We sell household floor-care goods and want a robot vacuum cleaner for flats and small houses, to go with a dock, a remote control and a mop plate that we already have.
We mould plastics and assemble in house; regular suppliers cover pressed, turned, cast and extruded metal, rubber, blow mouldings, springs, foam, textiles, circuit boards, motors and cells.

1. Volume: 60,000 a year.
2. It passes under furniture 90 mm off the floor and between chair legs 350 mm apart.
3. Mass: 2 kg at most.
4. It works on hard floors and short-pile rugs, and crosses door sills up to 12 mm high.
5. It travels at 0.2 m/s or more.
6. Suction: 1.4 kPa at the fan.
7. It sweeps right up to a skirting board that it runs beside.
8. It holds 0.2 litre of dirt, or 0.1 kg, and filters the air that it blows out.
9. One charge lasts 75 minutes at a mean draw of 17 W.
10. It charges from our 19 V, 0.6 A adapter (plug 5.5 x 2.1 mm, 12 mm long) and from our dock, whose two contacts press up from below, 35 mm either side of the centre line and 108 mm ahead of the body's middle.
11. It obeys the 38 kHz infrared signals of dock and remote from any side.
12. It finds its way round furniture and stops at stairs. It needs no map of the home.
13. It takes our mop plate, whose pegs need two sockets 12 x 6 mm and 5 mm deep, 86 mm either side of the centre line and 61 mm behind the middle.
14. The owner empties it without tools, and changes the battery with a screwdriver.

**Design reasoning**

**What the floor asks**

At the 2 kg limit the machine weighs 19.6 N. If a rug resists with a fifth of that, each of two wheels must push 2 N. A 12 mm sill asks for more: the nose has to ride up on it. Stairs and chair legs have to be noticed on the move, without a map.

I make the body round. A square front of the same width reaches corners better, but its own corners would stand 211 mm from the middle against 149 mm, and they would catch when it turns. The body's radius is 147.5 mm, and the rubber buffer strip brings it to 297 mm across. The deck is 68 mm high. The infrared receiver's cap stands clear above everything else, to 78 mm, so that it sees all round.

**Where the dirt goes**

A powered brush roller is the usual thought for rugs. A 40 mm roller under the bin would leave about 15 mm below the bin's rim for dirt. I give up some rug cleaning and use a plain suction slot, 62 x 15 mm, with a V-shaped scraper behind it that gathers from 121 mm. Two side brushes throw dirt inward to the slot. At 154 rpm with three arms, one arm passes every 35 mm of travel.

A rear drawer for the bin would need a dirt duct about 80 mm long. Instead the bin stands on the slot and lifts out upward under a lid. Its sloping front face lies on a foam seal. Inside it holds about 266 cm³, less 44 cm³ for the filter's space: 0.22 litre. A magnet under the floor holds it down on its seals.

Behind the bin a flat duct leads to the fan. Its 56 mm impeller at 17,000 rpm has a tip speed of 50 m/s, and half of density times speed squared gives 1.5 kPa. A 40 mm impeller at that speed would give 0.76 kPa. The fan floats between rubber washers on three posts.

**Getting over the sill**

The belly is 7 mm off the floor (5.5 mm at a round pad in the rear), with a 45-degree ramp at its front edge; the bumper's lower edge is at 14 mm and passes over a 12 mm sill. When the belly lies on that sill, the body is 5 mm too high, and fixed wheels would hang in the air. So each wheel sits on an arm that drops 22 mm.

The arm is a flat gear case, 50.1 mm from pivot to axle, with the motor lying on the pivot. A spring of about 5 N on a 32 mm horn presses the wheel down with 5 x 32 / 50 = 3.2 N. That is less than the weight on it, about 4.4 N, so in normal running the arm rests on its upper stop and the body keeps its height. The pivot lies ahead of the axle, so driving forward presses the wheel down harder. The price is that under a drag above roughly 2.3 N a wheel, an estimate still to be tested, the tail lifts; if rugs drag that hard, the spring must be weaker.

The gears reduce 52.3 to 1. At 11.1 V the wheel turns at 88 rpm, which on 58 mm is 0.27 m/s. The 2 N on a rug needs 0.058 N·m. The 2.5 W motor gives 4.8 mN·m at 5,000 rpm, so about 0.20 N·m after four meshes at 95%; I rate the drive at 0.11 N·m. Its current limit allows 0.25 N·m. That puts 27 N on the last teeth, module 0.6 and 3.8 mm wide: about 39 MPa with a form factor of 0.30, against some 65 MPa at acetal's yield; the teeth's life has to be tested. The pinions are steel. The output shaft runs in a sintered bush and on a journal of the case cover.

The side brushes have 25.2 to 1 and 0.025 N·m, a third of a newton at the tips. The fan motor gives 0.0047 N·m. The caster only follows: its steel stem turns in an acetal bush 16 mm long, and the roller trails by 7 mm.

**Feeling and seeing**

The bumper covers the front half and moves back 3 mm against two springs. Two switches, far out and turned outward, click after about 1.3 mm, so a hit on one side trips its own switch. Past the stops, ribs carry a hard knock into the shell. Five infrared sensors look ahead and to the sides through a tinted window.

Three more look down at the nose and shoulders, 131 mm from the middle. The caster touches the floor at 97 mm, which leaves 34 mm, or 0.13 s, to stop. Just after reversing it still points forward and touches at 111 mm, which leaves only 20 mm, or 0.07 s at full speed. So the controller has to make it set off at half speed after each reverse, where 20 mm lasts 0.15 s, until the caster has swung round, which costs a moment at every turn. How far that takes has to be measured, and the stop proved at a stair's edge. None looks down at the rear, so it may only reverse over floor it has just crossed.

**Power in a 57 mm bay**

75 minutes at 17 W is 21.3 Wh. Three 18650 cells of 2,000 mAh would hold 22.2 Wh, only 4% more, and fall short once they age. I take cells of 2,600 mAh, which have the same size: 3 x 3.7 x 2.6 = 28.9 Wh new, and still 23.1 Wh at 80% of that, for about an hour more on the charger. They lie 55.4 mm wide in a 56.5 mm bay ahead of the bin; a fourth would need 73.8 mm. The main board lies above. All that is wired to it plugs in through keyed connectors. The wheel leads reach the motor's tail close to the arm's pivot, so a 26-degree swing moves them only 5 to 6 mm.

**Making 60,000 a year**

At this volume nearly everything is injection moulded. Housings are ABS with walls of 1.5 to 2 mm and mostly 0.6 degrees of draft, and I lay out notches and windows so that the two mould halves can form most of them. Case covers and brush cases are glass-filled nylon, because they bear turning shafts, which wear ABS faster. Gears are acetal, and the pinions are metal injection moulded, for which a new supplier must be found. Bin, window and receiver cap are polycarbonate. Tyres are moulded onto their hubs, and the brush arms round their bristle tufts. Foam is die-cut. Motors, cells, switches, screws, gear pins and magnets are bought.

**Building and opening it**

Wheel drives, brush drives and fan are built aside. The chassis takes scraper and cliff sensors, then wheel drives with their housings and springs, brush drives, duct, fan, sensor carrier and board. The top shell comes down complete with lid and bin, and takes eight screws from below. Bumper and retainer follow, then battery, caster and brushes.

The owner lifts the bin out by its handle. Two screws open the battery door, with the plug behind it. One screw frees a side brush, and the caster pulls out by hand at about 20 N. The drive wheels do not come off from outside, so hair that passes their labyrinth rings means opening the machine.

**Check against the brief**

1. Volume: the processes suit it; not costed.
2. Size: met, 78 mm high, and 310 mm wide over the brush tips. Turning on the spot, the nose sweeps a 346 mm circle, because the axle lies 24 mm behind the middle; the soft brush tips sweep 397 mm and bend at chair legs.
3. Mass: estimated at 1.5 kg, to be weighed.
4. Floors and sills: to be tested. With 6 N on the nose, lifting it 5 mm takes 0.03 J; the machine carries 0.5 x 1.5 x 0.27² = 0.055 J, and friction on the ramp takes much of the difference. The caster must then rise the full 12 mm, 0.07 J in all, so the wheels have to push it over. On a narrow sill the hard brush hubs, 3.2 mm off the floor, must ride over as well. On a square 12 mm edge the wheels need a grip of 1.4, more than plain rubber gives, so the tread blocks must hook on it; if they slip, they must be deeper, and if the nose sticks, the ramp flatter.
5. Speed: met, 0.27 m/s, and 0.22 m/s with the pack down at 9 V.
6. Suction: missed as the pack runs down, otherwise to be tested. The 1.5 kPa leaves little for losses, and with the pack at 9 V the fan falls to about 13,800 rpm and 1.0 kPa, a miss. It needs a motor wound for more speed, which its driver then holds steady.
7. Skirting: to be tested. The tips reach 155 mm from the centre line and the strip 148.5 mm, but with an arm every 35 mm they leave no gaps only within about 5 mm of the board. If the side sensors can't keep it there, the bristles must be longer. In a room's corner a patch about 30 mm short of the corner stays unswept.
8. Dirt and filter: met, 0.22 litre, with a pleated filter ahead of the fan.
9. Run time: to be tested. On paper a new pack lasts 28.9 / 17 = 1.7 hours, or 102 minutes, and one aged to 80% lasts 81 minutes.
10. Charging: met for the adapter, as the 5.5 x 2.1 mm socket takes 11.6 of the plug's 12 mm. Plates of 20 x 13 mm lie over the dock's contacts, 6.7 mm off the floor; the contacts' height and force must be asked of the buyer.
11. Infrared: the cap stands clear of the deck; range to be tested.
12. Furniture and stairs: to be tested, above all on dark floors.
13. Mop plate: missed as drawn, then to be tried. The sockets are 5 mm deep, but draft narrows them from 11.96 x 5.96 mm at the mouth to 11.85 x 5.85 mm at their ends, so they must be 0.15 mm wider.
14. Emptying and battery: met; lid and bin open by hand, and the battery door has two screws.

design.py (build123d, millimetres) builds the pieces and their assembly, and ends with product, the parts list, where each made piece names the folder of its shop programs. Its other words: bodies: what moves as one, the first standing still; joins: how the copies of a body hold; joints: a tree, each at 0 in the pose drawn; stops: copies that meet at the end of a range; couples: gears, screws, belts and cables; followers: pushed along until they touch; rolls: how it runs on the floor; springs: their two ends; cables: drawn only; order: each copy with the way it comes from, and how far; show: about six seconds of the product at work; along: threaded on before the wire is fixed; bends: pressed aside as the other moves; limbs: a latch, tab or flap that bends as part of its piece; yearly: how many are made in a year; spec: the ratings, loads, sizes and flows of such a product; drives: what moves each axis; tools: tool points with their payload. Part 1 of 3:

FILE: design.py
import math

from build123d import *


# The nose points to +y and the right side is +x. A side is 1 on the right and -1 on the left.
SIDES = (1, -1)
DRAFT, STEEP = 0.6, 1
WALL, THIN = 2, 1.5
PLAY, LEAD = 0.2, 0.5  # between mouldings; lead-in chamfers
GATE_ROOM = 0.5  # depth of the reliefs that clear the stub of a neighbour's gate
CUT = Mode.SUBTRACT

# Body
RADIUS = 147.5
FRONT_RADIUS = 138  # the wall behind the bumper
BELLY_RADIUS, DECK_RADIUS, RIM_RADIUS = 124, 130, 134.5
BELLY, LEDGE, SEAM, SHELF, DECK = 7, 14, 25, 63, 68
FLOOR = BELLY + WALL
REBATE = BELLY + 3.2  # seat of the doors in the belly
GAP, GAP_Y, GAP_SLANT = 10, -3.5, 26  # between bumper and shell
LABEL_D, LABEL_Z = 84, 5.5
SHELL_SCREWS = [(s * x, y) for x, y in ((133, -17), (70, -56), (68, -114), (53, 111)) for s in SIDES]
SHELL_BOSS_Z, SPIGOT, SEAM_GUIDES = 46, 2, (-15, -62, -118, -165)  # rings on the posts and ribs on the wall guide the shell home
SHELL_BORES = [(SHELL_SCREWS[:6], 1.6), (SHELL_SCREWS[6:], DRAFT)]  # with their taper

# Thread-forming screws 2.2 and 2.9
PILOT, CLEAR, HEAD_ROOM, BOSS = 1.7, 2.4, 4.6, 4.6
BIG_PILOT, BIG_CLEAR, BIG_BOSS = 2.3, 3.1, 6
PIN, PIN_TIGHT, PIN_SLIP, PIN_FREE = 2, 1.97, 2.05, 2.15  # ISO 2338 pins and motor shafts
WASHER = (9, 3.2, 0.8)  # ISO 7093 M3
GASKET_T, GASKET_GAP = 2, 1.35  # foam gaskets, free and squeezed

# Lid and button
LID_RADIUS, LID_FRONT, LID_CORNER = 121, 69, 60
LID_TURNS = (62, 80)  # where the three arcs of the front edge meet
LID_GAP, LID_OPEN = 0.5, 92
RECESS = 64
HINGE_X, HINGE_Y, HINGE_Z = 36.5, 84, 63
NECK_W, NECK_IN, NECK_OUT, EYE = 10, 19, 23.5, 2.4
KEEPER_Y, KEEPER_Z, KEEPER_T, KEEPER_HALF, HINGE_PIN_L = 93, 58, 3, 10.8, 18
BRAKE_X, BRAKE_Y, BRAKE_L = NECK_W / 2 + 1.8, 64, 14  # a sponge pad on each side of each arm keeps the lid where it is put
LID_PADS = [(58.5, -98.5), (112, 6), (24, 61)]
MAGNET_Y, STRIKE_D, STRIKE_T = -100, 10, 0.8
STRIKE_Z = RECESS - 0.5 - STRIKE_T  # across this gap the magnet pulls with about 2 N
BUTTON_Y, BUTTON_D, BUTTON_TRAVEL = 95, 20, 0.25
BUTTON_FLANGE = DECK - WALL - 0.4  # free under the deck, so that the shell never presses the switch
BUTTON_SEAT, BUTTON_KEEPER = 60, 14.3  # two washers keep the button in its sleeve
BUTTON_SKIRT, BUTTON_FOOT = BUTTON_D + 2.9, BUTTON_SEAT + BUTTON_TRAVEL + 0.35
BUTTON_FLAT = BUTTON_SKIRT / 2 - 0.4  # a flat on the skirt keeps the gate's stub off the sleeve

# Rear wall
GRILLE_HALF, GRILLE_TOP = 50, 57
VENT_L, VENT_H, VENT_PITCH, VENT_ROW, VENT_Z = 15, 2.8, 19, 6.2, 29
GRILLE_KEEPERS = (-109, -71)
ROCKER_AT, ROCKER_R, ROCKER_Z = -48, 142.6, 32.5  # cut-out 19.2 x 13
JACK_AT, JACK_R, JACK_Z, JACK_TAB = -30, 145.2, 30.5, (15.4, 36.3)  # barrel socket 5.5 x 2.1, for a plug 12 long

# Bumper and sensors
BUMP = 3
KNOCK, KNOCK_AT = BUMP + 0.5, 42  # past the stops, ribs at this angle take a knock on one side into the shell
BAND_END = 13  # window and buffer strip end this far ahead of the centre
WINDOW_Z, WINDOW_H, STRIP_Z, STRIP_H = 43, 13, 31, 9
WINDOW_TOP, WINDOW_GATE = WINDOW_Z + (WINDOW_H - PLAY) / 2, (12, 143)  # the sprue stands on a tab behind the window, clear of the slot
RECEIVER_Y, RECEIVER_D, RECEIVER_FOOT, RECEIVER_SEAT, HEIGHT = 135.5, 21, 70, 66, 78
RECEIVER_SOCKET_Y = 141  # under the receiver
RETAINER_SCREWS, RETAINER_R, RETAINER_SEAT = (20, 58, 122, 160), 143.8, 21.5
STOP_X, STOP_Y, STOP_D, STOP_TOP, SWAY = 134.5, 14, 3.6, 22, 2  # a pin at each end of the bumper stands in a closed window of the chassis
CLIFF_RIB, CLIFF_RIB_TOP = 1.6, 16  # it carries the belly's ramp across each cliff sensor, so that no edge catches on a sill
EYES, EYE_R = (14, 52, 90, 128, 166), 127.5  # obstacle sensors
CLIFFS, CLIFF_R, CLIFF_SEAT, CLIFF_TOP = (30, 90, 150), 131, 24, 28
SENSOR_L, SENSOR_W, SENSOR_T, SENSOR_HOLE, SENSOR_LENS = 30, 8, 1, 11.5, 3.5
SENSOR_PADS = [(-11.6, y) for y in (2.65, 0, -2.65)]  # supply, output, and the emitter's switched return
CARRIER_Z, CARRIER_SCREWS, CARRIER_R = 33, (41, 75.5, 104.5, 139), 131
CARRIER_TOP = CARRIER_Z + WALL
RETURN_X, RETURN_Y, RETURN_D, RETURN_L, RETURN_WIRE = 24, 122, 6, 20, 0.45  # bumper springs
TRIP_X, TRIP_Y, TRIP_TURN = 109, 72.5, 15  # bumper switches, far out and turned outward, so that a hit on one side trips only its own
SWITCH_PITCH, SWITCH_T, SWITCH_TAGS, LEVER_AT, LEVER_L = 6.5, 5.8, 5.08, (-5.4, 5.3), 11.8  # 13 x 6 long-stroke microswitch
LEVER_FREE, LEVER_LIMIT = 11, 6.2  # of the lever's tip over the holes; it clicks at 9.8, give or take 0.5
LEVER_LIFT, LEVER_FLAT = (math.degrees(math.asin((tip - LEVER_AT[1]) / LEVER_L)) for tip in (LEVER_FREE, LEVER_LIMIT))
TRIP_PRESSED, DROP_PRESSED = 8.3, 7  # at the stops: the bumper clicks after 1.3 of its 3, a wheel after 20 of its 26 degrees
PEG, PEG_L, SWITCH_ROOM = 1.9, 2.8, SWITCH_T + 0.3  # the switches sit on pegs, and the top shell keeps them there

# Wheel drive
WHEEL_D, WHEEL_W, HUB_D, TREAD, BLOCKS = 58, 16, 44, 1.5, 22
ARCH_D = WHEEL_D + 5.5  # grit in the tread passes
CASE_X, PIVOT_Y, PIVOT_Z, SWING = 97, 26, 26, 26
MODULE, LAST_MODULE, SHIFT, BACKLASH = 0.5, 0.6, 0.3, 0.08
PINION_Z, BIG_Z, SMALL_Z, LAST_Z, OUTPUT_Z = 12, 36, 12, 16, 31
GEAR_FACE, GEAR_STEP, FIRST_GEAR = 2.5, 3, 1.9
OUTPUT_GATE = 5.5  # from the output gear's axis
STATIONS = [MODULE * ((PINION_Z + BIG_Z) + k * (SMALL_Z + BIG_Z)) / 2 for k in range(3)]
ARM = STATIONS[-1] + LAST_MODULE * (LAST_Z + OUTPUT_Z) / 2
WHEEL_RATIO = BIG_Z / PINION_Z * (BIG_Z / SMALL_Z) ** 2 * OUTPUT_Z / LAST_Z
ARM_RISE = math.asin((WHEEL_D / 2 - PIVOT_Z) / ARM)
AXLE_Y = PIVOT_Y - ARM * math.cos(ARM_RISE)
CASE_R, CASE_DEPTH, SLEEVE_R, STUB_D = 15, 15, 13.9, 6
CASE_EARS, EAR_D = [(44, 17.3), (44, -17.3), (-17.3, 0)], 5
HORN_L, HORN_W = 32, 7
OUTPUT_SHAFT, BUSH_FROM, BUSH_TO = 7.9, -3.5, 4.5  # sintered bush 8 x 12 x 8
HEX, HEX_FROM, HEX_TO = 6, -5.2, -13
HOOD_IN, HOOD_OUT, HOOD_BACK, HOOD_FRONT, CURB = 78.5, 116.5, -56, 46.7, 17
SLOT_BACK = -41  # behind the gear case, the slot in the belly ends sooner
HOOD_ROOF = 44.2
HOOD_STOP = PIVOT_Z + CASE_EARS[0][0] * math.sin(ARM_RISE) + CASE_EARS[0][1] * math.cos(ARM_RISE) + EAR_D / 2
HOOD_SCREWS = [(73, -38), (100, 52.3), (122, -35)]
COVER_SCREWS = [(73.5, 42), (121, 16)]
DROPPED = math.radians(SWING) - ARM_RISE
horn_edge = lambda z: PIVOT_Y - (z - PIVOT_Z) * math.tan(DROPPED) - HORN_W / 2 / math.cos(DROPPED)  # with the wheel right down
DROP_X, DROP_Y = 109, horn_edge(HOOD_ROOF + THIN + SWITCH_T / 2 + 1.6) - DROP_PRESSED  # wheel drop switches; the lever reaches across the whole horn
SPRING_X, SPRING_D, SPRING_L, SPRING_WIRE = CASE_X + CASE_DEPTH + WALL / 2, 5, 66, 0.55  # drawn from horn to anchor; the hooks reach on to their seats, 72 apart
SPRING_Y = PIVOT_Y + HORN_L * math.sin(ARM_RISE) - HORN_W / 2 / math.cos(ARM_RISE) - PLAY
SPRING_Z = PIVOT_Z + HORN_L
MOTOR_D, MOTOR_BOSS, MOTOR_SCREWS, PINION_AT, PINION_L = 24.4, 6.4, 17, 1.7, 3  # 310 and 370 motors
WHEEL_MOTOR_THREAD, BRUSH_MOTOR_THREAD = (3, 0.5), (2, 0.4)
SHAFT_FLAT, BOND = 0.7, 0.02  # the flat's distance from the axis; play a side for retaining compound

# Side brushes
BRUSH_X, BRUSH_Y, BRUSH_R, BRUSH_POSE = 80, 70, 75, {1: 8, -1: 185}
DISH_R, DISH_Z = 25, 13
IDLER_Z, IDLER_PINION_Z, BRUSH_Z, TRAIN_AT = 54, 10, 56, 45
IDLER_GATE, IDLER_SEAT = 4.5, 1.98  # the gate's distance from the axis; the pin's seat in filled nylon
BRUSH_STEP = MODULE * (PINION_Z + IDLER_Z) / 2
BRUSH_STAGES = (IDLER_Z / PINION_Z, BRUSH_Z / IDLER_PINION_Z)
BRUSH_BASE, BRUSH_ROOF, BRUSH_EARS = 19, 28, [(-19, 0), (29, 16.5), (29, -16.5)]
BRUSH_SHAFT, BRUSH_HEX, BRUSH_HEX_Z = 7, 5, (6.5, 11.5)
BRUSH_ARM, BRUSH_ARM_D = [(5.5, 9), (12, 9), (22, 4.7), (31, 3.2)], 4.2  # centre line: radius, height
TUFT_W, TUFT_T, TUFT_GRIP = 2.4, 1.2, 5
BRUSH_RIM, BRUSH_FLOOR, BRUSH_BOSS = (14, 7.5), 4.9, 8.4
HAIR_GUARD = (14, BRUSH_SHAFT + 0.2, DISH_Z - BRUSH_HEX_Z[1])

# Caster
CASTER_Y, CASTER_D, CUP_TOP, CASTER_ROOF = 104, 34.6, 21.3, 24.8
STEM_D, STEM_TIP, STEM_GRIP, STEM_STEP = 3.5, 3, 5, 0.45  # a steel stem turns in a long acetal bush
SWIVEL_D, SWIVEL_L, SWIVEL_FOOT = 6, 16, CASTER_ROOF - 1
COLLET_TOP, BEAD = 34.3, 0.4  # the bush's bead snaps over a slotted boss, and a pull of about 20 N takes the caster out
ROLLER_D, ROLLER_W, TRAIL = 19, 12, 7
ROLLER_PIN_L, PIN_HEAD_D, PIN_HEAD_T = 17.6, 3.4, 1

# Belly
BAY_HALF, BAY_BACK, BAY_FRONT, BAY_ROOF = 39, 27.5, 84, 30.8  # three 18650 cells
BAY_Y, PACK_L, CELL_D, CELL_PITCH = (BAY_BACK + BAY_FRONT) / 2, 69, 18.6, 18.4
PACK_X, PLUG_X, PLUG_Y, PLUG_L = -4, 35.5, 61, 16  # the pack lies off centre, with its plug beside it behind a partition
DOOR_HALF, DOOR_SCREW, TONGUE_X = 46, (34, 92), 43
PLATE_X, PLATE_Y, PLATE_L, PLATE_W, PLATE_T, TAB_W, TAB_R, TAB_FOLD = 35, 108, 20, 13, 0.3, 4, 0.4, 2
MOUTH_HALF, MOUTH_BACK, MOUTH_FRONT, THROAT_FRONT = 31, 9, 24, 19
BLADE_Y, BLADE_HALF, WING, BAND, LIP_SEAT = 7.8, 35, 36, 9.6, 8.5
SCRAPER_SEAT, COLLAR_D = LIP_SEAT - 2, 4  # the screws clamp the strip through its collars, not through the lip
SCRAPER_SCREWS = [(0, 2.4), (27, 2.4), (-27, 2.4), (58.6, 23.8), (-58.6, 23.8)]

# Bin; its sloping face is the plane z = y + BIN_SLOPE
BIN_HALF, BIN_NOSE, BIN_BACK, BIN_STEP, BIN_FRONT = 64, 50, -44, 3.5, 26
BIN_FLOOR, BIN_RIM, BIN_TOP, BIN_SLOPE = 15, 57.5, 63, 18
BIN_EDGE, BIN_WALL = BIN_RIM - GASKET_GAP, 1.6
DUCT_SLOPE, WELL_SLOPE, WELL_PLAY = BIN_SLOPE - 4, BIN_SLOPE - 2, 1.4
LATCH_Y, LATCH_X, LATCH_Z, BARB_HALF = -19, 69, 42, 6.5
HANDLE_Y, HANDLE_Z, HANDLE_R = -31, 60.3, 33
HANDLE_PIN, HANDLE_PIN_L = 3.2, 3  # the handle's pivots lie in a groove of the cover, under the bin's top
FILTER_L, FILTER_H, FILTER_Z, FILTER_T, FILTER_GAP = 100, 30, 36, 7.5, 1.45
RUNNER_X, RUNNER_T = 57.2, FILTER_T + 0.8  # wedges that press the filter onto its gasket
BIN_MAGNET_Y, BIN_MAGNET_Z = -10, BIN_FLOOR - 2.1  # with about 5 N it holds the bin down on its seals

# Fan
FAN_Y, FAN_BASE, FAN_ROOF, IMPELLER_D, BLADES, FAN_INLET = -96, 32, 43.5, 56, 9, 24
FAN_EARS, FAN_MOTOR_EAR, OUTLET_Y = [(40.5, 3), (-45.5, -3), (14, -35.5)], 21, -37
FAN_SEAL, FAN_DAMPER = (FAN_INLET + 14, FAN_INLET + 4, 3), (11, 4.8, 2)  # outside, inside, thickness
DAMPER_GAP = 1.7
FAN_SEAT, FAN_POST = FAN_BASE - DAMPER_GAP, FAN_BASE + THIN + WALL + DAMPER_GAP  # each ear floats on a post, between two dampers
DUCT_Y, DUCT_Z, DUCT_SCREW = -46.6, 17, (31, -68)
DUCT_MOUTH_Z, SEAL_RIM_W, SEAL_RIM_H = 35.3, 1.2, 1.6  # the filter seal lies between rims

# Main board
BOARD_Z, BOARD_T = 35.5, 1.6  # the headers' tails, 1.8 long under the board, stay 1.3 over the battery bay
BOARD_TOP = BOARD_Z + BOARD_T
BOARD_CORNERS = [(56, 33), (56, 76), (41, 76), (41, 119), (-41, 119), (-41, 76), (-56, 76), (-56, 33)]
BOARD_SCREWS = [(s * x, y) for x, y in ((51, 37.5), (24, 114)) for s in SIDES]
TACT_H, SWIVEL_HOLE = 5, 8
SERIES = {"ZH": (1.5, 3, 3.5, 5.6, 1), "PH": (2, 3.9, 4.5, 8, 2), "XH": (2.5, 4.9, 5.75, 9.8, 3)}  # JST: pitch, length past the end pins, width, mated height, amperes
CONNECTORS = {"Two-way connector": ("PH", 2), "Four-way connector": ("PH", 4), "Six-way connector": ("PH", 6), "Switch connector": ("XH", 2), "Battery connector": ("XH", 3),
              "Sensor connector": ("ZH", 3), "Microswitch connector": ("ZH", 2)}
SOCKETS = {  # connector, x, y, turn; each device has its own, with one wire in each contact
    "battery": ("Battery connector", 52, 46.4, 90), "rocker": ("Switch connector", 20, 37.5, 0), "fan": ("Four-way connector", -18, 37.5, 0),
    "jack": ("Two-way connector", 11, 37.5, 0), "plates": ("Two-way connector", -13, 115, 0),
    "front cliff": ("Sensor connector", -4.5, 115, 0), "front eye": ("Sensor connector", 3.5, 115, 0), "receiver": ("Sensor connector", 11.5, 115, 0)}
for s, hand in zip(SIDES, ("right", "left")):
    SOCKETS |= {f"{hand} wheel": ("Six-way connector", s * 36, 37.5, 0), f"{hand} brush": ("Two-way connector", s * 52, 71.5, 90),
                f"{hand} flank eye": ("Sensor connector", s * 52, 56, 90), f"{hand} cliff": ("Sensor connector", s * 52, 63.5, 90), f"{hand} nose eye": ("Sensor connector", s * 34, 115, 0),
                f"{hand} drop": ("Microswitch connector", s * 46, 53.5, 90), f"{hand} bump": ("Microswitch connector", s * 46, 60, 90)}


# Sketches and features that many pieces share

def lean(height, angle=DRAFT):
    return abs(height) * math.tan(math.radians(angle))


def polar(radius, angle):
    return radius * math.cos(math.radians(angle)), radius * math.sin(math.radians(angle))


def turned(*angles):
    return Locations(*[Rot(0, 0, a) for a in angles])


def pair(x, y):
    return Locations((x, y), (-x, y))


def rect(x0, x1, y0, y1, radius=0):
    with BuildSketch() as sketch:
        with Locations(((x0 + x1) / 2, (y0 + y1) / 2)):
            Rectangle(abs(x1 - x0), abs(y1 - y0))
        if radius:
            fillet(sketch.vertices(), radius)
    return sketch.sketch


def outline(*points):
    """A closed outline; a point given as [x, y] is the middle of an arc between its neighbours."""
    edges = []
    for before, point, after in zip(points[-1:] + points[:-1], points, points[1:] + points[:1]):
        if isinstance(point, list):
            edges.append(Edge.make_three_point_arc(before, tuple(point), after))
        elif not isinstance(after, list):
            edges.append(Edge.make_line(point, after))
    with BuildSketch() as sketch:
        add(Face(Wire(edges)))
    return sketch.sketch


def rise(sketch, z0, z1, mode=Mode.ADD, angle=DRAFT):
    """Extrudes from z0 to z1, up or down, narrowing by the draft."""
    for face in sketch.faces():
        prism = Solid.extrude(face.moved(Pos(0, 0, z0)), (0, 0, z1 - z0))
        if angle:
            walls = [f for f in prism.faces() if abs(f.normal_at().Z) < 0.5]
            prism = prism.draft(walls, Plane((0, 0, z0), z_dir=(0, 0, z1 - z0)), angle)
        add(prism, mode=mode)


def flat(sketch, z0, z1, mode=Mode.ADD):
    rise(sketch, z0, z1, mode, 0)


def post(d, z0, z1, mode=Mode.ADD, angle=DRAFT):
    """A round boss or bore from z0 to z1, of diameter d at z1 and wider at z0 by the draft."""
    base = Plane((0, 0, z0), x_dir=(1, 0, 0), z_dir=(0, 0, z1 - z0))
    high = abs(z1 - z0)
    add(Solid.make_cone(d / 2 + lean(high, angle), d / 2, high, base) if angle else Solid.make_cylinder(d / 2, high, base), mode=mode)


def rod(d, z0, z1, mode=Mode.ADD):
    post(d, z0, z1, mode, 0)


def hole(d, z0, z1):
    post(d, z0, z1, CUT, 0)


def countersink(d, z, deep):
    """A lead-in at the mouth z of a bore, which runs on the way of deep."""
    post(d - 0.1, z, z + deep + math.copysign(0.05, deep), CUT, 45)


def pointed(d, z, long):
    """A lead-in at the end z of a shaft, which runs on the way of long."""
    spin(outline((d / 2 - abs(long), z), (d / 2 + abs(long) * 1.5, z), (d / 2 + abs(long) * 1.5, z + 2.5 * long)), CUT)


def gate_groove(radius, z):
    """A groove in the face over a gear, in which the stub of its gate runs free."""
    flat(circle(2 * radius + 2.6) - circle(2 * radius - 2.6), z, z + GATE_ROOM, CUT)


def switch_pegs(z):
    with pair(SWITCH_PITCH / 2, 0):
        rod(PEG, z, z + PEG_L)
        post(1, z + PEG_L, z + PEG_L + 0.7, angle=math.degrees(math.atan((PEG - 1) / 2 / 0.7)))


def spin(sketch, mode=Mode.ADD):
    """Revolves a section (radius, height) about z; the seam lies at the rear."""
    add(Solid.revolve(Plane((0, 0, 0), x_dir=(0, -1, 0), z_dir=(-1, 0, 0)) * sketch.face(), 360, Axis.Z), mode=mode)


def across(sketch, x0, x1, mode=Mode.ADD):
    """Extrudes a side view (y, z) from x0 to x1."""
    add(Solid.extrude(Plane.YZ.offset(x0) * sketch.face(), (x1 - x0, 0, 0)), mode=mode)


def circle(d, x=0, y=0):
    with BuildSketch() as sketch:
        with Locations((x, y)):
            Circle(d / 2)
    return sketch.sketch


def hexagon(flats):
    with BuildSketch() as sketch:
        RegularPolygon(flats / 2, 6, major_radius=False)
    return sketch.sketch


def stadium(a, b, width):
    with BuildSketch() as sketch:
        with Locations(Location(((a[0] + b[0]) / 2, (a[1] + b[1]) / 2), math.degrees(math.atan2(b[1] - a[1], b[0] - a[0])))):
            SlotCenterToCenter(math.dist(a, b), width)
    return sketch.sketch


def under_slope(height):
    """Side view of all that lies under the plane z = y + height."""
    return outline((-60, height - 60), (60, height - 60), (60, height + 60))


def teeth(module, count, shift=0, turn=0):
    """Involute spur gear of 20 degrees; a tooth points along x, or a gap if turn is 0.5."""
    pitch = module * count / 2
    pressure = math.radians(20)
    base, tip, root = pitch * math.cos(pressure), pitch + module * (1 + shift - 0.1 * (shift > 0)), pitch - module * (1.25 - shift)
    involute = lambda a: math.tan(a) - a
    thick = module * (math.pi / 2 + 2 * shift * math.tan(pressure)) - BACKLASH / 2
    half = lambda r: math.degrees(thick / (2 * pitch) + involute(pressure) - involute(math.acos(min(base / r, 1))))
    start = max(base, root)
    flank = [root] * (root < base - 0.05) + [start, (start + tip) / 2, tip]
    points = []
    for k in range(count):
        for way, radii in ((-1, flank), (1, flank[::-1])):
            for r in radii:
                point = polar(r, (k + turn) * 360 / count + way * half(r))
                points.append(list(point) if r == flank[-2] else point)
    return outline(*points)


# Places

def arm_place(side):
    """The gear case's frame: x from pivot to axle, z outward."""
    return Plane((side * CASE_X, PIVOT_Y, PIVOT_Z), x_dir=(0, -math.cos(ARM_RISE), math.sin(ARM_RISE)), z_dir=(side, 0, 0)).location


def train_place(side):
    """The brush drive's frame: x from the brush to its motor."""
    return Pos(side * BRUSH_X, BRUSH_Y) * Rot(0, 0, 90 + side * TRAIN_AT)


def cliff_place(angle):
    return Rot(0, 0, angle - 90) * Pos(0, CLIFF_R)


def trip_place(side):
    return Pos(side * TRIP_X, TRIP_Y) * Rot(0, 0, -side * TRIP_TURN)


def slope_place(y, height):
    return Pos(0, y, y + height) * Rot(45, 0, 0)


def filter_place():
    """The filter leans with the bin's rear wall, on its gasket."""
    return Pos(0, BIN_BACK + BIN_WALL + lean(BIN_EDGE - FILTER_Z) + FILTER_GAP, FILTER_Z - 0.1) * Rot(DRAFT - 90, 0, 0)


# Chassis

def front_zone(y):
    """Plan of the front half, whose slanted ends meet the rim y ahead of the gap's middle."""
    outer, inner = GAP_Y + y - lean(160 - RADIUS, GAP_SLANT), GAP_Y + y + lean(RADIUS - 120, GAP_SLANT)
    return outline((160, outer), (160, 160), (-160, 160), (-160, outer), (-120, inner), (120, inner))


def skirt(inset, top):
    """The rounded lower edge of chassis and bumper, from the ledge up."""
    corner, centre = 4 - inset, RADIUS - 4.1
    return [(centre, LEDGE + inset), [centre + corner * math.sqrt(0.5), LEDGE + 4 - corner * math.sqrt(0.5)], (centre + corner, LEDGE + 4), (RADIUS - inset + lean(top - SEAM, 0.8), top)]


def tray(inset, top):
    """The chassis as a solid, inset from its skin."""
    foot, ledge = BELLY_RADIUS - 0.4 * inset, LEDGE + WALL + PLAY + inset
    with BuildPart() as front:
        spin(outline((DECK_RADIUS - inset - 0.2, 0), (155, 0), (155, 70), (FRONT_RADIUS - inset + lean(70 - SEAM), 70), (FRONT_RADIUS - inset - lean(SEAM - ledge), ledge), (DECK_RADIUS - inset, ledge)))
        rise(front_zone(-GAP / 2 - inset - 0.3), 0, 71, Mode.INTERSECT)
    with BuildPart() as body:
        spin(outline((0, BELLY + inset), (foot, BELLY + inset), (foot + LEDGE - BELLY, LEDGE + inset), *skirt(inset, top), (0, top)))
        add(front.part, mode=CUT)
        with Locations((0, FAN_Y)):
            post(LABEL_D - 2 * inset, LEDGE + 3, LABEL_Z + inset, angle=3)
    return body.part


def door_outline(grow):
    x, y = DOOR_SCREW
    with BuildSketch() as sketch:
        add(rect(-DOOR_HALF - grow, DOOR_HALF + grow, BAY_BACK + PLAY - grow, BAY_FRONT - PLAY + grow, 2 + grow))
        for side in SIDES:
            add(rect(side * (x - 8 - grow), side * (x + 8 + grow), BAY_FRONT - 8, y + 5 + grow, 3 + grow))
    return sketch.sketch


def wheel_cover_outline(side, grow):
    with BuildSketch() as sketch:
        add(rect(side * (70 - grow), side * 135, 11.5 - grow, HOOD_FRONT + 1.3 + grow, 2 + grow))
        Circle(BELLY_RADIUS + 2 + grow, mode=Mode.INTERSECT)
    return sketch.sketch


def hood_plan(side, grow, out=HOOD_OUT):
    return rect(side * (HOOD_IN - grow), side * (out + grow), HOOD_BACK - grow, HOOD_FRONT + grow, 1.5 + grow)


def vee(near, far, longer=0):
    """A band behind the scraper's edge, from near to far."""
    def edge(back):
        run, k = (WING + longer) * math.sqrt(0.5), back * math.sqrt(0.5)
        right = [(BLADE_HALF + lean(back, 22.5), BLADE_Y - back), (BLADE_HALF + run + k, BLADE_Y + run - k)]
        return [(-x, y) for x, y in right[::-1]] + right
    return outline(*edge(far), *edge(near)[::-1])


def throat(wall):
    """The suction duct, from the mouth up to the bin's sloping face."""
    top = THROAT_FRONT + DUCT_SLOPE
    front = lambda z: MOUTH_FRONT + wall + (THROAT_FRONT - MOUTH_FRONT) * (z - BELLY) / (top - BELLY)
    with BuildPart() as duct:
        rise(rect(-MOUTH_HALF - wall, MOUTH_HALF + wall, MOUTH_BACK - wall, 40, 1 + wall), BELLY - 1, 45)
        across(outline((0, 0), (front(0), 0), (front(50), 50), (0, 50)), -50, 50, Mode.INTERSECT)
        across(under_slope(DUCT_SLOPE), -50, 50, Mode.INTERSECT)
    return duct.part


def chassis_openings():
    """Wheel slots, suction duct, cliff sensor shafts, and the ways for the door's tongues and the battery lead."""
    with BuildPart() as cuts:
        for side in SIDES:
            rise(hood_plan(side, lean(CURB - 5)) - rect(side * (CASE_X + 0.7), side * 130, -70, SLOT_BACK), 5, CURB)
            rise(rect(side * (TONGUE_X - 2.4), side * (TONGUE_X + 2.4), BAY_BACK - 4, BAY_BACK + 3), REBATE + 2, FLOOR)
        add(throat(0))
        with Locations(*[cliff_place(a) for a in CLIFFS]):
            for side in SIDES:
                rise(rect(side * CLIFF_RIB / 2, side * 8.2, -3.9, 3.9), 5, CLIFF_RIB_TOP)
        rise(rect(BAY_HALF - 3, BAY_HALF + 3, 41, 50), BAY_ROOF + 2, 21)
    return cuts.part


def cliff_seats():
    with BuildPart() as seats:
        with Locations(*[cliff_place(a) for a in CLIFFS]):
            rise(rect(-8.05, 8.05, -3.75, 3.75), CLIFF_SEAT, CLIFF_RIB_TOP)
    return seats.part


def stop_window(side, grow):
    """All places of a bumper pin. Outward it slides along its stop; pushed inward, a ramp turns it back onto its switch."""
    ramp, back = SWAY + 0.3, KNOCK + 0.1
    with BuildSketch() as sketch:
        add(outline(*[(side * (STOP_X + x), STOP_Y + y) for x, y in ((0, 0), (SWAY, 0), (SWAY, -back), (-ramp, -back), (-ramp, -ramp))]))
        offset(amount=STOP_D / 2 + grow)
    return sketch.sketch


def stop_windows():
    ledge = LEDGE + WALL + PLAY
    with BuildPart() as windows:
        for side in SIDES:
            rise(stop_window(side, lean(SEAM - ledge)), SEAM, ledge)
    return windows.part


def jack_hole():
    with BuildPart() as cut:
        with Locations(Rot(0, 0, JACK_AT) * Pos(0, 0, JACK_Z) * Rot(0, 90, 0)):
            rod(6.6, JACK_R, 240)
    return cut.part


def chassis_fittings():
    """All that stands inside the chassis."""
    low = LABEL_Z
    brush_bosses = [train_place(s) * Pos(*p) for s in SIDES for p in BRUSH_EARS]
    with BuildPart() as inside:
        rise(rect(-BAY_HALF - 1.7, BAY_HALF + 1.7, BAY_BACK - 1.7, BAY_FRONT + 1.7, 2.7), low, BAY_ROOF + 1.6)
        flat(door_outline(1.8), low, REBATE + 1.6)
        flat(vee(-1.8, BAND + 1.8, 1.8), low, LIP_SEAT + 1.8)
        add(throat(WALL))
        with Locations((0, CASTER_Y)):
            post(CASTER_D + 5, low, CASTER_ROOF + WALL)
            post(SWIVEL_D + 2.5, CASTER_ROOF, COLLET_TOP)
        for side in SIDES:
            rise(hood_plan(side, THIN + lean(CURB - low)), low, CURB)
            rise(rect(side * (CASE_X + 0.7 + THIN), side * (HOOD_OUT - 0.3), HOOD_BACK + 0.3, SLOT_BACK - THIN, 1), CURB, low, CUT)
            flat(wheel_cover_outline(side, 1.8), low, REBATE + 1.6)
            rise(rect(side * (HOOD_OUT + 0.1), side * (HOOD_OUT + THIN - 0.05), PIVOT_Y - 2.9, PIVOT_Y + 2.9), CURB, PIVOT_Z - STUB_D / 2 - 0.1)
        with pair(BRUSH_X, BRUSH_Y):
            post(2 * 16.6, low, DISH_Z + WALL, angle=56)
        with pair(86, -61):
            rise(rect(-7.6, 7.6, -4.6, 5.2, 1), low, 13.6)
        with turned(-46, -134):
            rise(rect(122.4, 142, -13.6, 13.6, 3), low, 21.6)
        with Locations(*[cliff_place(a) for a in CLIFFS]):
            rise(rect(-9.8, 9.8, -5.5, 5.2), low, CLIFF_SEAT)
        for places, taper in SHELL_BORES:
            with Locations(*places):
                post(8.8, low, SHELL_BOSS_Z + SPIGOT, angle=taper)
        with turned(*[a - 90 for a in SEAM_GUIDES]):
            face = RADIUS - WALL - PLAY
            rise(rect(-0.8, 0.8, face - 3, RADIUS), LEDGE, SEAM)
            across(outline((face - 2.8, SEAM), (face, SEAM), (face, SEAM + 1.5), (face - 1.2, SEAM + 3), (face - 2.8, SEAM + 3)), -0.65, 0.65)
        with turned(ROCKER_AT):
            rise(rect(ROCKER_R - 1.9, ROCKER_R + 0.1, -13, 13), LEDGE, ROCKER_Z + 6.5)
            rise(rect(ROCKER_R - 3, ROCKER_R + 1, -9.7, 9.7), ROCKER_Z + 7, ROCKER_Z - 6.35, CUT)
        with turned(JACK_AT):
            rise(rect(JACK_R - 16.3, RADIUS - 1, -6.3, 6.3), low, JACK_Z - 6)
            rise(rect(JACK_R - 16.1, JACK_R - 2, -6.1, 6.1), JACK_Z - 6, JACK_Z - 1)
            rise(rect(JACK_R - 14.7, JACK_R + 0.2, -4.7, 4.7), JACK_Z, JACK_Z - 6.5, CUT)
            for y in (0.7, -0.7):
                rise(rect(JACK_R - 14.5, JACK_R, y, math.copysign(4.5, y)), JACK_Z - 6.5, LEDGE + WALL, CUT)
        with turned(*GRILLE_KEEPERS):
            rise(rect(RADIUS - 5.7, RADIUS - 3.8, -3, 3), LEDGE, SEAM + 5)
        rise(rect(-14, 14, FAN_Y - 16, FAN_Y - 14.5), low, DUCT_Z + 0.6)
        with Locations((0, BUTTON_Y - 8), (0, 47)):
            post(3, CASTER_ROOF + 1, BOARD_Z)
        with Locations(*[(x, y + FAN_Y) for x, y in FAN_EARS]):
            with turned(45, 135):
                rise(rect(-5.5, 5.5, -0.9, 0.9), low, FAN_SEAT)
        bosses = [(SCRAPER_SCREWS, 13.2, LIP_SEAT - 1), ([(s * x, y) for x, y in (DOOR_SCREW, *COVER_SCREWS) for s in SIDES], 16, REBATE - 1),
                  ([(s * x, y) for x, y in HOOD_SCREWS for s in SIDES], CURB, CURB - 5.2), ([(s * DUCT_SCREW[0], DUCT_SCREW[1]) for s in SIDES], DUCT_Z, FLOOR + 1),
                  (brush_bosses, BRUSH_BASE, BRUSH_BASE - 5.6), ([cliff_place(a) * Pos(SENSOR_HOLE, 0) for a in CLIFFS], CLIFF_SEAT, CLIFF_SEAT - 5.2),
                  ([polar(CARRIER_R, a) for a in CARRIER_SCREWS], CARRIER_Z, 19), (BOARD_SCREWS, BOARD_Z, 19), ([(x, y + FAN_Y) for x, y in FAN_EARS], FAN_POST, 20)]
        for places, top, bottom in bosses:
            with Locations(*places):
                post(BOSS, low, top)
                if top - bottom < 8:
                    hole(PILOT, bottom, top + 1)
                else:
                    post(PILOT + 0.1 - 2 * lean(top - bottom, 0.7), top, bottom, CUT, 0.7)
        add(tray(1, 60), mode=Mode.INTERSECT)
    return inside.part


def make_chassis():
    with BuildPart() as tab:
        spin(outline((RADIUS - WALL + 0.1, SEAM), (RADIUS - 0.1, SEAM), (RADIUS - 0.22, JACK_TAB[1]), (RADIUS - WALL + 0.22, JACK_TAB[1])))
        with turned(JACK_AT):
            rise(rect(140, 150, -JACK_TAB[0] / 2, JACK_TAB[0] / 2), SEAM, JACK_TAB[1] + 1, Mode.INTERSECT)
    with BuildPart() as chassis:
        add(tray(0, SEAM))
        add(tray(WALL, SEAM + 1), mode=CUT)
        add(chassis_fittings())
        add(tab.part)
        add(jack_hole(), mode=CUT)
        for side in SIDES:
            rise(stop_window(side, 2.3), LEDGE + WALL + PLAY, SEAM)
            flat(wheel_cover_outline(side, PLAY), 5, REBATE, CUT)
            flat(rect(side * 49, side * 110, -85, -69), 5, BELLY + 0.7, CUT)  # pads for the mop
            across(circle(2 * SLEEVE_R + 0.3, PIVOT_Y, PIVOT_Z), side * (HOOD_IN - 4), side * (HOOD_IN + 1), CUT)
        flat(door_outline(PLAY), 5, REBATE, CUT)
        rise(rect(-BAY_HALF, BAY_HALF, BAY_BACK, BAY_FRONT, 1), REBATE, BAY_ROOF, CUT)
        pack_end = PACK_X + PACK_L / 2 + PLAY
        with Locations((0, BAY_Y - 22), (0, BAY_Y + 22)):  # ribs and a partition at the battery's end
            rise(rect(pack_end, BAY_HALF + 0.5, -0.7, 0.7), BAY_ROOF + 0.5, LEDGE)
        rise(rect(pack_end, pack_end + 1.6, PLUG_Y - PLUG_L / 2 - 1, PLUG_Y + PLUG_L / 2 + 1), BAY_ROOF + 0.5, REBATE + 0.5)
        flat(vee(-PLAY, BAND + PLAY, PLAY), 5, LIP_SEAT, CUT)
        add([chassis_openings(), cliff_seats(), stop_windows()], mode=CUT)
        with Locations((0, CASTER_Y)):
            post(CASTER_D + 1.2, 5, CASTER_ROOF, CUT)
            hole(SWIVEL_D + 0.1, CASTER_ROOF, COLLET_TOP)
            with turned(45, 135):
                rise(rect(-5, 5, -0.7, 0.7), COLLET_TOP, CASTER_ROOF + WALL, CUT)
        with pair(BRUSH_X, BRUSH_Y):
            spin(outline((0, 5), (DISH_R + 3, 5), (16, DISH_Z), (0, DISH_Z)), CUT)
            hole(11, DISH_Z, DISH_Z + WALL)
        with pair(86, -61):  # sockets for the mop
            rise(rect(-6, 6, -3, 3), 5, 12, CUT)
        with turned(-46, -134):  # finger pockets
            rise(rect(124, 140.4, -12, 12, 1.5), 5, 20, CUT)
        for places, taper in SHELL_BORES:
            with Locations(*places):
                post(6, 5, SHELL_BOSS_Z - WALL, CUT, taper)
                hole(BIG_CLEAR, SHELL_BOSS_Z - WALL, SHELL_BOSS_Z)
                hole(BIG_BOSS + 0.3, SHELL_BOSS_Z, SHELL_BOSS_Z + SPIGOT)
                countersink(BIG_BOSS + 0.3, SHELL_BOSS_Z + SPIGOT, -LEAD)
        with pair(PLATE_X, PLATE_Y):  # border round the charging plates
            x, y = PLATE_L / 2 + 1.6, PLATE_W / 2 + 1.6
            flat(rect(-x - 1, x + 1, -y - 1, y + 1, 2) - rect(-x, x, -y, y, 1), 5, BELLY + 0.4, CUT)
        with Locations(*[(s * PLATE_X + e * (PLATE_L / 2 - 0.45), PLATE_Y) for s in SIDES for e in SIDES]):
            flat(rect(-0.65, 0.65, -TAB_W / 2 - 0.1, TAB_W / 2 + 0.1), 5, FLOOR, CUT)
        with Locations(*SCRAPER_SCREWS, *[(s * x, y) for x, y in (DOOR_SCREW, *COVER_SCREWS) for s in SIDES]):
            hole(PILOT, 5, 14)
    return chassis.part


def make_battery_door():
    with BuildPart() as door:
        rise(door_outline(0), REBATE, BELLY)
        for side in SIDES:
            flat(rect(side * 0.6, side * (DOOR_HALF - 5.5), BAY_BACK + 2, BAY_FRONT - 2) - circle(13, 0, BAY_FRONT), BELLY + 1.8, REBATE, CUT)
            flat(rect(side * (TONGUE_X - 2), side * (TONGUE_X + 2), BAY_BACK - 2, BAY_BACK + 3), FLOOR + 0.1, REBATE)  # tongues
        flat(circle(10, 0, BAY_FRONT), BELLY, BELLY + 1.8, CUT)  # for a fingernail
        with pair(*DOOR_SCREW):
            hole(HEAD_ROOM, BELLY, FLOOR)
            hole(CLEAR, BELLY, REBATE)
    return door.part


def wheel_cover(side):
    with BuildPart() as cover:
        flat(wheel_cover_outline(side, 0), BELLY, REBATE)
        spin(outline((BELLY_RADIUS, BELLY), (BELLY_RADIUS + 4, BELLY), (BELLY_RADIUS + 4, BELLY + 4)), CUT)
        flat(rect(side * HOOD_IN, side * HOOD_OUT, 0, HOOD_FRONT - 6), BELLY + 1.8, REBATE, CUT)
        flat(rect(side * (CASE_X - 0.5), side * HOOD_OUT, 0, 24.6), BELLY, REBATE, CUT)
        with Locations(*[(side * x, y) for x, y in COVER_SCREWS]):
            hole(HEAD_ROOM, BELLY, FLOOR)
            hole(CLEAR, BELLY, REBATE)
    return cover.part


def make_right_wheel_cover():
    return wheel_cover(1)


def make_left_wheel_cover():
    return wheel_cover(-1)


def make_scraper_lip():
    with BuildPart() as lip:
        flat(vee(0, BAND), LIP_SEAT - 1, LIP_SEAT)
        rise(vee(0, 1.2), LIP_SEAT - 1, 0.8, angle=1)
        with Locations(*SCRAPER_SCREWS):
            hole(COLLAR_D + PLAY, BELLY, LIP_SEAT)
    return lip.part


def make_scraper_strip():
    with BuildPart() as strip:
        flat(vee(1.3, BAND), LIP_SEAT - 1 - THIN, LIP_SEAT - 1)
        with Locations(*SCRAPER_SCREWS):
            rod(COLLAR_D, LIP_SEAT - 1, LIP_SEAT)
            hole(HEAD_ROOM, 5, SCRAPER_SEAT)
            hole(CLEAR, 5, LIP_SEAT)
    return strip.part


def charging_plate(folded):
    """The plate with its two tabs folded over the chassis floor, or still upright."""
    half, top, outer = PLATE_L / 2, PLATE_T + WALL, TAB_R + PLATE_T
    knee = half - outer
    bend = lambda r, z, a: [knee + polar(r, a)[0], z + polar(r, a)[1]]
    if folded:
        tip = [(half, top - TAB_R), bend(outer, top - TAB_R, 45), (knee, top + PLATE_T), (knee - TAB_FOLD, top + PLATE_T), (knee - TAB_FOLD, top), (knee, top), bend(TAB_R, top - TAB_R, 45), (half - PLATE_T, top - TAB_R)]
    else:
        end = top - TAB_R + math.pi / 2 * (TAB_R + PLATE_T / 2) + TAB_FOLD
        tip = [(half, end), (half - PLATE_T, end)]
    with BuildPart() as plate:
        flat(rect(-knee + 0.5, knee - 0.5, -PLATE_W / 2, PLATE_W / 2, 1), 0, PLATE_T)
        with turned(90, -90):
            across(outline((knee - 1, 0), (knee, 0), bend(outer, outer, -45), (half, outer), *tip, (half - PLATE_T, outer), bend(TAB_R, outer, -45), (knee, PLATE_T), (knee - 1, PLATE_T)), -TAB_W / 2, TAB_W / 2)
    return plate.part


def make_charging_plate():
    return charging_plate(True)


# Top shell and lid

def lid_outline(grow):
    """A half circle behind and three tangent arcs a side in front."""
    (ca, sa), (cb, sb) = (polar(1, a) for a in LID_TURNS)
    wide, deep = LID_RADIUS - LID_CORNER * (1 - ca), LID_FRONT - LID_CORNER * sa
    det = (ca - cb) * (1 - sb) - cb * (sb - sa)
    middle, front = (wide * (1 - sb) - cb * deep) / det, ((ca - cb) * deep - (sb - sa) * wide) / det
    first = Vector(LID_RADIUS - LID_CORNER, 0)
    second = first - Vector(ca, sa) * (middle - LID_CORNER)
    on = lambda centre, r, a: tuple(centre + Vector(polar(r + grow, a)))[:2]
    right = [on(first, LID_CORNER, 0), list(on(first, LID_CORNER, 30)), on(first, LID_CORNER, LID_TURNS[0]), list(on(second, middle, 70)), on(second, middle, LID_TURNS[1])]
    return outline(*right, [0, LID_FRONT + grow], *[type(p)((-p[0], p[1])) for p in right[::-1]], [0, -LID_RADIUS - grow])


def tee_corners(grow):
    """The corners of the bin's plan: x, y, radius."""
    half, nose, step, r = BIN_HALF + grow, BIN_NOSE + grow, BIN_STEP + grow, 4 + grow
    right = [(half, BIN_BACK - grow, r), (half, step, r), (nose, step, 0), (nose, BIN_FRONT + grow, r)]
    return right + [(-x, y, radius) for x, y, radius in right[::-1]]


def tee(grow):
    corners = tee_corners(grow)
    with BuildSketch() as sketch:
        Polygon(*[(x, y) for x, y, _ in corners], align=None)
        fillet([v for v in sketch.vertices() if any(r and math.dist((v.X, v.Y), (x, y)) < 0.01 for x, y, r in corners)], corners[0][2])
    return sketch.sketch


def rim_outside():
    return [(RADIUS, SEAM), (RADIUS - 0.5, SHELF), (143.5, 66.3), [139, 67.3], (RIM_RADIUS + 0.3, 66)]


def rim_inside():
    return [(RADIUS - WALL, SEAM), (RADIUS - WALL - 0.5, SHELF - 0.9), (142.6, 64.4), [139, 65.3], (RIM_RADIUS + 2.1, 64.5)]


def deck_outline(inset):
    with BuildSketch() as sketch:
        Circle(DECK_RADIUS + 0.7 - inset)
        with Locations((0, RECEIVER_Y)):
            Circle(15 + inset, mode=CUT)
        fillet([v for v in sketch.vertices() if v.Y > 120 and abs(v.X) > 5], 5 - inset)
    return sketch.sketch


def shell_body(inset):
    """The top shell as a solid: its skin, or with inset its room."""
    shelf, bottom = SHELF - inset, SEAM - inset
    with BuildPart() as front:
        spin(outline((FRONT_RADIUS - inset + lean(5), SEAM - 5), (155, SEAM - 5), (155, 70), (133, 70), (133, shelf), (FRONT_RADIUS - inset - lean(shelf - SEAM), shelf)))
        rise(front_zone(-GAP / 2 - inset - 0.4), 71, SEAM - 6, Mode.INTERSECT)
    with BuildPart() as body:
        if inset:
            spin(outline((0, bottom), (RADIUS - inset, bottom), *rim_inside(), (RIM_RADIUS + 1.9, shelf), (0, shelf)))
        else:
            spin(outline((0, bottom), *rim_outside(), (RIM_RADIUS, shelf), (0, shelf)))
        add(front.part, mode=CUT)
        rise(deck_outline(inset * 0.9), shelf, DECK - inset, angle=8)
    return body.part

def shell_openings():
    """Notches in the walls, the hinge slots, and the air ways of the bin well."""
    low, back = SEAM - 1, BIN_BACK - WELL_PLAY
    with BuildPart() as cuts:
        with turned(*EYES):
            rise(rect(FRONT_RADIUS - 4, FRONT_RADIUS + 1, -8, 8), low, WINDOW_Z + 6)
        rise(rect(-6, 6, 134, 139), WINDOW_Z, SHELF + 1)  # for the receiver's lead and plug
        with pair(RETURN_X, 0):
            rise(rect(-4.2, 4.2, 130, 139), low, CARRIER_TOP + RETURN_D + 0.4)
        with turned(*[math.degrees(math.atan2(TRIP_Y, s * TRIP_X)) for s in SIDES]):
            rise(rect(FRONT_RADIUS - 4, FRONT_RADIUS + 1, -9.5, 9.5), low, CARRIER_TOP + SWITCH_ROOM)
        with turned(ROCKER_AT):
            rise(rect(RADIUS - 4, RADIUS + 1, -11, 11), low, ROCKER_Z + 7.8)
        with turned(JACK_AT):
            rise(rect(RADIUS - 4, RADIUS + 1, -JACK_TAB[0] / 2 - PLAY, JACK_TAB[0] / 2 + PLAY), low, JACK_TAB[1] + PLAY)
        rise(rect(-GRILLE_HALF - 0.4, GRILLE_HALF + 0.4, -RADIUS - 1, -135), low, GRILLE_TOP + PLAY)
        with pair(HINGE_X, 0):
            rise(rect(-NECK_W / 2 - 0.5, NECK_W / 2 + 0.5, 55, HINGE_Y + 3), KEEPER_Z - 1, DECK - WALL + 0.2)
        rise(rect(-58.2, 58.2, back - 4, back + 3.6), BIN_FLOOR - 3, BIN_RIM)
    with BuildPart() as inlet:
        rise(rect(-MOUTH_HALF - 5, MOUTH_HALF + 5, 3, MOUTH_FRONT, 3), 10, 50)
        across(under_slope(WELL_SLOPE), -50, 50, Mode.INTERSECT)
    return [*cuts.solids(), inlet.solid()]


def well(wall):
    """The bin's well with the pockets for its latches, grown by wall."""
    top = RECESS - wall / 2 + (not wall)
    with BuildPart() as part:
        rise(tee(WELL_PLAY + wall), top, BIN_FLOOR - wall)
        across(under_slope(WELL_SLOPE - wall * math.sqrt(2)), -80, 80, CUT)
        rise(rect(-74 - wall, 74 + wall, LATCH_Y - 15 - wall, BIN_STEP - 1 + wall, 1 + wall), top, LATCH_Z - 4 - wall)
        flat(rect(-BIN_NOSE - 4.5 - wall, BIN_NOSE + 4.5 + wall, 0, BIN_FRONT + 4.5 + wall, 7 + wall), RECESS - 2.5 - wall, top)
    return part.part


def shell_ribs():
    """They hold down the sensor boards, the switch, the jack and the grille."""
    with BuildPart() as ribs:
        with turned(*EYES):
            rise(rect(EYE_R - 1, FRONT_RADIUS - 4.2, -0.85, 0.85), DECK, WINDOW_Z + SENSOR_W / 2 + PLAY)
        with turned(ROCKER_AT):
            rise(rect(132, RADIUS, -0.85, 0.85), DECK, ROCKER_Z + 6.5)
            rise(rect(ROCKER_R - 0.2, RADIUS + 1, -2, 2), ROCKER_Z, ROCKER_Z + 8, CUT)
        with turned(JACK_AT):
            rise(rect(133, RADIUS, -0.85, 0.85), DECK, JACK_Z + 4.6)
            rise(rect(JACK_R - 0.5, RADIUS + 1, -2, 2), JACK_Z, JACK_TAB[1] + 0.4, CUT)
        with turned(*GRILLE_KEEPERS):
            rise(rect(RADIUS - 6.15, RADIUS - 4.25, -3, 3), DECK, GRILLE_TOP - 6)
        spin(outline((0, SEAM), (RADIUS - 1, SEAM), (RADIUS - 1.5, SHELF - 0.4), (143, 65.3), (136.4, 65.5), (136.3, SHELF - 1), (129.8, SHELF - 1), (129.3, DECK - 1), (0, DECK - 1)), Mode.INTERSECT)
        with Locations((0, RECEIVER_Y)):
            hole(32, SHELF - 1, DECK)
    return ribs.part


def well_ribs():
    """They back the bin against the push of the filter seal."""
    foot, top = 18, 55.5
    with BuildPart() as ribs:
        with pair((BIN_HALF + BIN_NOSE) / 2 - 1, BIN_STEP):
            rise(rect(-1, 1, 0.05 - lean(BIN_EDGE - foot), WELL_PLAY + 1), foot, top)
        across(under_slope(WELL_SLOPE - 1), -80, 80, CUT)
        across(outline((BIN_STEP - 1, top - 6), (BIN_STEP + WELL_PLAY + 0.3, top + 0.5), (BIN_STEP - 1, top + 0.5)), -80, 80, CUT)  # lead-in
    return ribs.part


def make_top_shell():
    under = DECK - WALL
    with BuildPart() as scoop:
        with Locations((0, -107, DECK - 7 + 40)):
            Sphere(40, rotation=(0, 90, 0))
        flat(rect(-30, 30, -135, -115), RECESS, DECK + 1, Mode.INTERSECT)
    with BuildPart() as shell:
        add(shell_body(0))
        add(shell_body(WALL), mode=CUT)
        rise(lid_outline(LID_GAP + WALL), under + 0.5, RECESS - WALL)
        with Locations((0, -107)):
            post(36, under + 0.5, RECESS - WALL + 0.2, angle=42)
        add(well(1.8))
        with Locations((0, MAGNET_Y)):
            rod(STRIKE_D + 3, RECESS - 1, RECESS - WALL - 0.7)
        with Locations((0, BIN_MAGNET_Y)):
            post(11.2, BIN_FLOOR - 1, BIN_MAGNET_Z - 1.6)
        with Locations((0, BUTTON_Y)):
            post(BUTTON_D + 6, under + 0.5, BUTTON_SEAT)
            with pair(BUTTON_KEEPER, 0):
                post(BOSS, under + 0.5, BUTTON_SEAT)
                hole(PILOT, BUTTON_SEAT, under + 0.3)
            post(BUTTON_D + 3.4, BUTTON_SEAT - 1, under, CUT)
            hole(BUTTON_D + 0.4, under, DECK)
        for x, y in SHELL_SCREWS:  # bosses and ribs inside
            with Locations((x, y)):
                roof = under if y > 100 else SHELF - WALL
                post(BIG_BOSS, roof + 1, SHELL_BOSS_Z)
                pointed(BIG_BOSS, SHELL_BOSS_Z, LEAD)
                hole(BIG_PILOT, SHELL_BOSS_Z, roof - 0.3)
        with pair(HINGE_X, HINGE_Y):
            rise(rect(-KEEPER_HALF, KEEPER_HALF, -2.7, 2.7), under + 0.5, KEEPER_Z)
            rise(rect(-KEEPER_HALF - 1, KEEPER_HALF + 1, -1.1, 1.1), KEEPER_Z, HINGE_Z + PIN / 2, CUT)
        with pair(HINGE_X, BRAKE_Y):
            with pair(BRAKE_X + 0.88, 0):
                rise(rect(-1, 1, -BRAKE_L / 2 - 0.5, BRAKE_L / 2 + 0.5), under + 0.5, RECESS - WALL - BRAKE_L - PLAY)
        with pair(HINGE_X, KEEPER_Y):
            post(BOSS, under + 0.5, KEEPER_Z)
            hole(PILOT, KEEPER_Z, under + 0.1)
        rise(lid_outline(LID_GAP), DECK + 1, RECESS, CUT)
        add(scoop.part, mode=CUT)
        add(well(0), mode=CUT)
        with Locations((0, MAGNET_Y)):
            hole(STRIKE_D + PLAY, STRIKE_Z, RECESS)
            hole(16, RECESS - 0.3, RECESS)
        with Locations((0, BIN_MAGNET_Y)):
            hole(8.1, BIN_MAGNET_Z, BIN_FLOOR)
        with Locations((0, LATCH_Y)):  # room for the stub of the bin's sprue
            hole(6, BIN_FLOOR - GATE_ROOM, BIN_FLOOR)
        add(shell_openings(), mode=CUT)
        add(shell_ribs())
        add(well_ribs())
        with pair(DROP_X - 1.5, DROP_Y + 2.5):  # keeps the drop switches on their pegs
            post(2.4, RECESS - 1, HOOD_ROOF + THIN + SWITCH_ROOM, angle=STEEP)
    return shell.part


def wall_ring(outer, inner):
    """Section of a layer of the rear wall, between two depths under its skin."""
    at = lambda depth, z: (RADIUS - depth - 0.5 * (z - SEAM) / (SHELF - SEAM), z)
    return outline(at(outer, 0), at(outer, 90), at(inner, 90), at(inner, 0))


def make_grille():
    with BuildPart() as flange:
        spin(wall_ring(WALL + 0.05, WALL + THIN))
        flat(rect(-GRILLE_HALF - 3, GRILLE_HALF + 3, -160, -100), SEAM + 0.6, GRILLE_TOP + 2.5, Mode.INTERSECT)
        flat(rect(-GRILLE_HALF + 3.5, GRILLE_HALF - 3.5, -160, -100), SEAM, GRILLE_TOP - 1.3, CUT)
    with BuildPart() as grille:
        spin(wall_ring(0, WALL + 0.05))
        flat(rect(-GRILLE_HALF, GRILLE_HALF, -160, -100), SEAM, GRILLE_TOP, Mode.INTERSECT)
        with BuildSketch(Plane.XZ.offset(130)):
            for row in range(5):
                with Locations((0, VENT_Z + row * VENT_ROW)):
                    with GridLocations(VENT_PITCH, 0, 5 - row % 2, 1):
                        SlotOverall(VENT_L, VENT_H)
        extrude(amount=20, mode=CUT)
        add(flange.part)
    return grille.part


def neck_room():
    """Side view of what lies inside a hinge arm's bend."""
    reach = lambda y: HINGE_Z - math.sqrt(NECK_IN ** 2 - (HINGE_Y - y) ** 2)
    rear, foot = HINGE_Y - NECK_IN, HINGE_Y - EYE - 0.2
    with BuildSketch() as room:
        add(outline((rear, DECK + 1), (rear, HINGE_Z), [rear + 5, reach(rear + 5)], (foot, reach(foot)), (HINGE_Y - EYE, HINGE_Z), (HINGE_Y - EYE, DECK + 1)))
        fillet(room.vertices().sort_by(Axis.Y)[0], 1.2)
    return room.sketch


def lid_hollows():
    """The open bends of both hinge arms, which swing 0.5 clear of the deck's edge."""
    with BuildPart() as hollows:
        with pair(HINGE_X, 0):
            across(neck_room(), -NECK_W / 2 - 0.1, NECK_W / 2 + 0.1)
        rise(lid_outline(-LID_GAP - 0.3 + lean(DECK - WALL - 40)), 40, DECK + 2, CUT)
    return hollows.part


def hinge_pin_holes():
    with BuildPart() as holes:
        for side in SIDES:
            across(circle(PIN_FREE, HINGE_Y, HINGE_Z), side * (HINGE_X - NECK_W / 2 - 0.5), side * 200)
    return holes.part


def thumb_notch():
    with BuildPart() as notch:
        with Locations((0, -LID_RADIUS - 1, DECK + 0.4 - 40)):
            post(27.4, 20, 41, angle=2)
            Sphere(40, rotation=(0, 90, 0), mode=Mode.INTERSECT)
    return notch.part


def make_lid():
    under = DECK - WALL
    low = lambda a: (HINGE_Y + polar(NECK_OUT, a)[0], HINGE_Z + polar(NECK_OUT, a)[1])
    with BuildPart() as arms:
        across(outline((HINGE_Y - NECK_OUT - 4, under), low(200), list(low(235)), low(275), (HINGE_Y + EYE - 0.15, HINGE_Z), (HINGE_Y - EYE, HINGE_Z), (HINGE_Y - EYE, under)), -50, 50)
        add(lid_hollows(), mode=CUT)
        across(circle(2 * EYE, HINGE_Y, HINGE_Z), -50, 50)
        with BuildPart(mode=Mode.INTERSECT):
            with pair(HINGE_X, 0):
                rise(rect(-NECK_W / 2, NECK_W / 2, 40, 100), under, 40)
    with BuildPart() as bump:
        with Locations((0, -LID_RADIUS - 1, DECK + 2.4 - 40)):
            Sphere(40, rotation=(0, 90, 0))
        rise(lid_outline(-LID_GAP), under, DECK + 4, Mode.INTERSECT)
    with BuildPart() as lid:
        rise(lid_outline(-LID_GAP), under, DECK)
        flat(lid_outline(-LID_GAP - 0.3) - lid_outline(-LID_GAP - 1.6) - rect(-100, 100, 30, 80), RECESS + 0.4, under)
        add(bump.part)
        add(thumb_notch(), mode=CUT)
        add(lid_hollows(), mode=CUT)
        add(arms.part)
        with pair(HINGE_X, 0):
            flat(rect(-NECK_W / 2 + 0.1, NECK_W / 2 - 0.1, 42, 62), under - THIN, under)
            rise(rect(-2.2, 2.2, 56.8, HINGE_Y - NECK_IN - 2.6), 50, under, CUT)  # cores out the arm's root
        with Locations((0, MAGNET_Y)):
            rod(11, RECESS, under)
            hole(8.1, RECESS, under)
        with pair(16, MAGNET_Y - 3):  # rest pads
            rod(8, RECESS + 0.6, under)
        with Locations(*[(s * x, y) for x, y in LID_PADS for s in SIDES]):
            rod(8, under - 0.3, under)
        add(hinge_pin_holes(), mode=CUT)
    return lid.part


def make_hinge_keeper():
    with BuildPart() as keeper:
        flat(rect(-KEEPER_HALF, KEEPER_HALF, -3, KEEPER_Y - HINGE_Y + 4, 2), -KEEPER_T, 0)
        flat(rect(-NECK_W / 2 - 0.6, NECK_W / 2 + 0.6, -4, 3.5), -KEEPER_T, 0, CUT)
        for side in SIDES:  # under the hinge pin, and across its ends
            rise(rect(side * (NECK_W / 2 + 0.8), side * (KEEPER_HALF - 0.4), -0.95, 0.95), 0, HINGE_Z - KEEPER_Z + 0.7)
            rise(rect(side * NECK_W / 2, side * (HINGE_PIN_L / 2 + 0.25), -2, 2), HINGE_Z - KEEPER_Z + 1, HINGE_Z - PIN / 2 - KEEPER_Z, CUT)
        with Locations((0, KEEPER_Y - HINGE_Y)):
            hole(CLEAR, -KEEPER_T, 0)
    return keeper.part


def make_strike():
    with BuildPart() as disc:
        rod(STRIKE_D, 0, STRIKE_T)
    return disc.part


def make_button():
    under = DECK - WALL
    with BuildPart() as button:
        post(BUTTON_SKIRT, BUTTON_FOOT, BUTTON_FLANGE)
        rise(rect(-5, 5, BUTTON_FLAT, BUTTON_SKIRT), BUTTON_FLANGE, BUTTON_FOOT, CUT)
        rod(BUTTON_D, BUTTON_FLANGE, DECK + 0.3)
        fillet(button.edges().sort_by(Axis.Z)[-1], 0.5)
        post(BUTTON_D, BUTTON_FOOT, BUTTON_FLANGE - 1.3, CUT)
        hole(BUTTON_D - 3, BUTTON_FOOT, under + 0.5)
        post(3, under + 0.5, BOARD_TOP + TACT_H, angle=1.3)
    return button.part


# Bumper

def band(z, height, inner, outer):
    """A band round the nose with round ends."""
    with BuildPart() as part:
        spin(outline(*inner, *outer))
        across(stadium((BAND_END + height / 2, z), (200, z), height), -200, 200, Mode.INTERSECT)
    return part.part


def window_slot(outer=RADIUS + 1):
    inner = RADIUS - WALL - 0.5
    return band(WINDOW_Z, WINDOW_H, [(inner, 60), (inner, 30)], [(outer, 30), (outer, 60)])


def bumper_ends():
    with BuildPart() as zone:
        rise(front_zone(GAP / 2), SEAM, HEIGHT)
    return zone.part
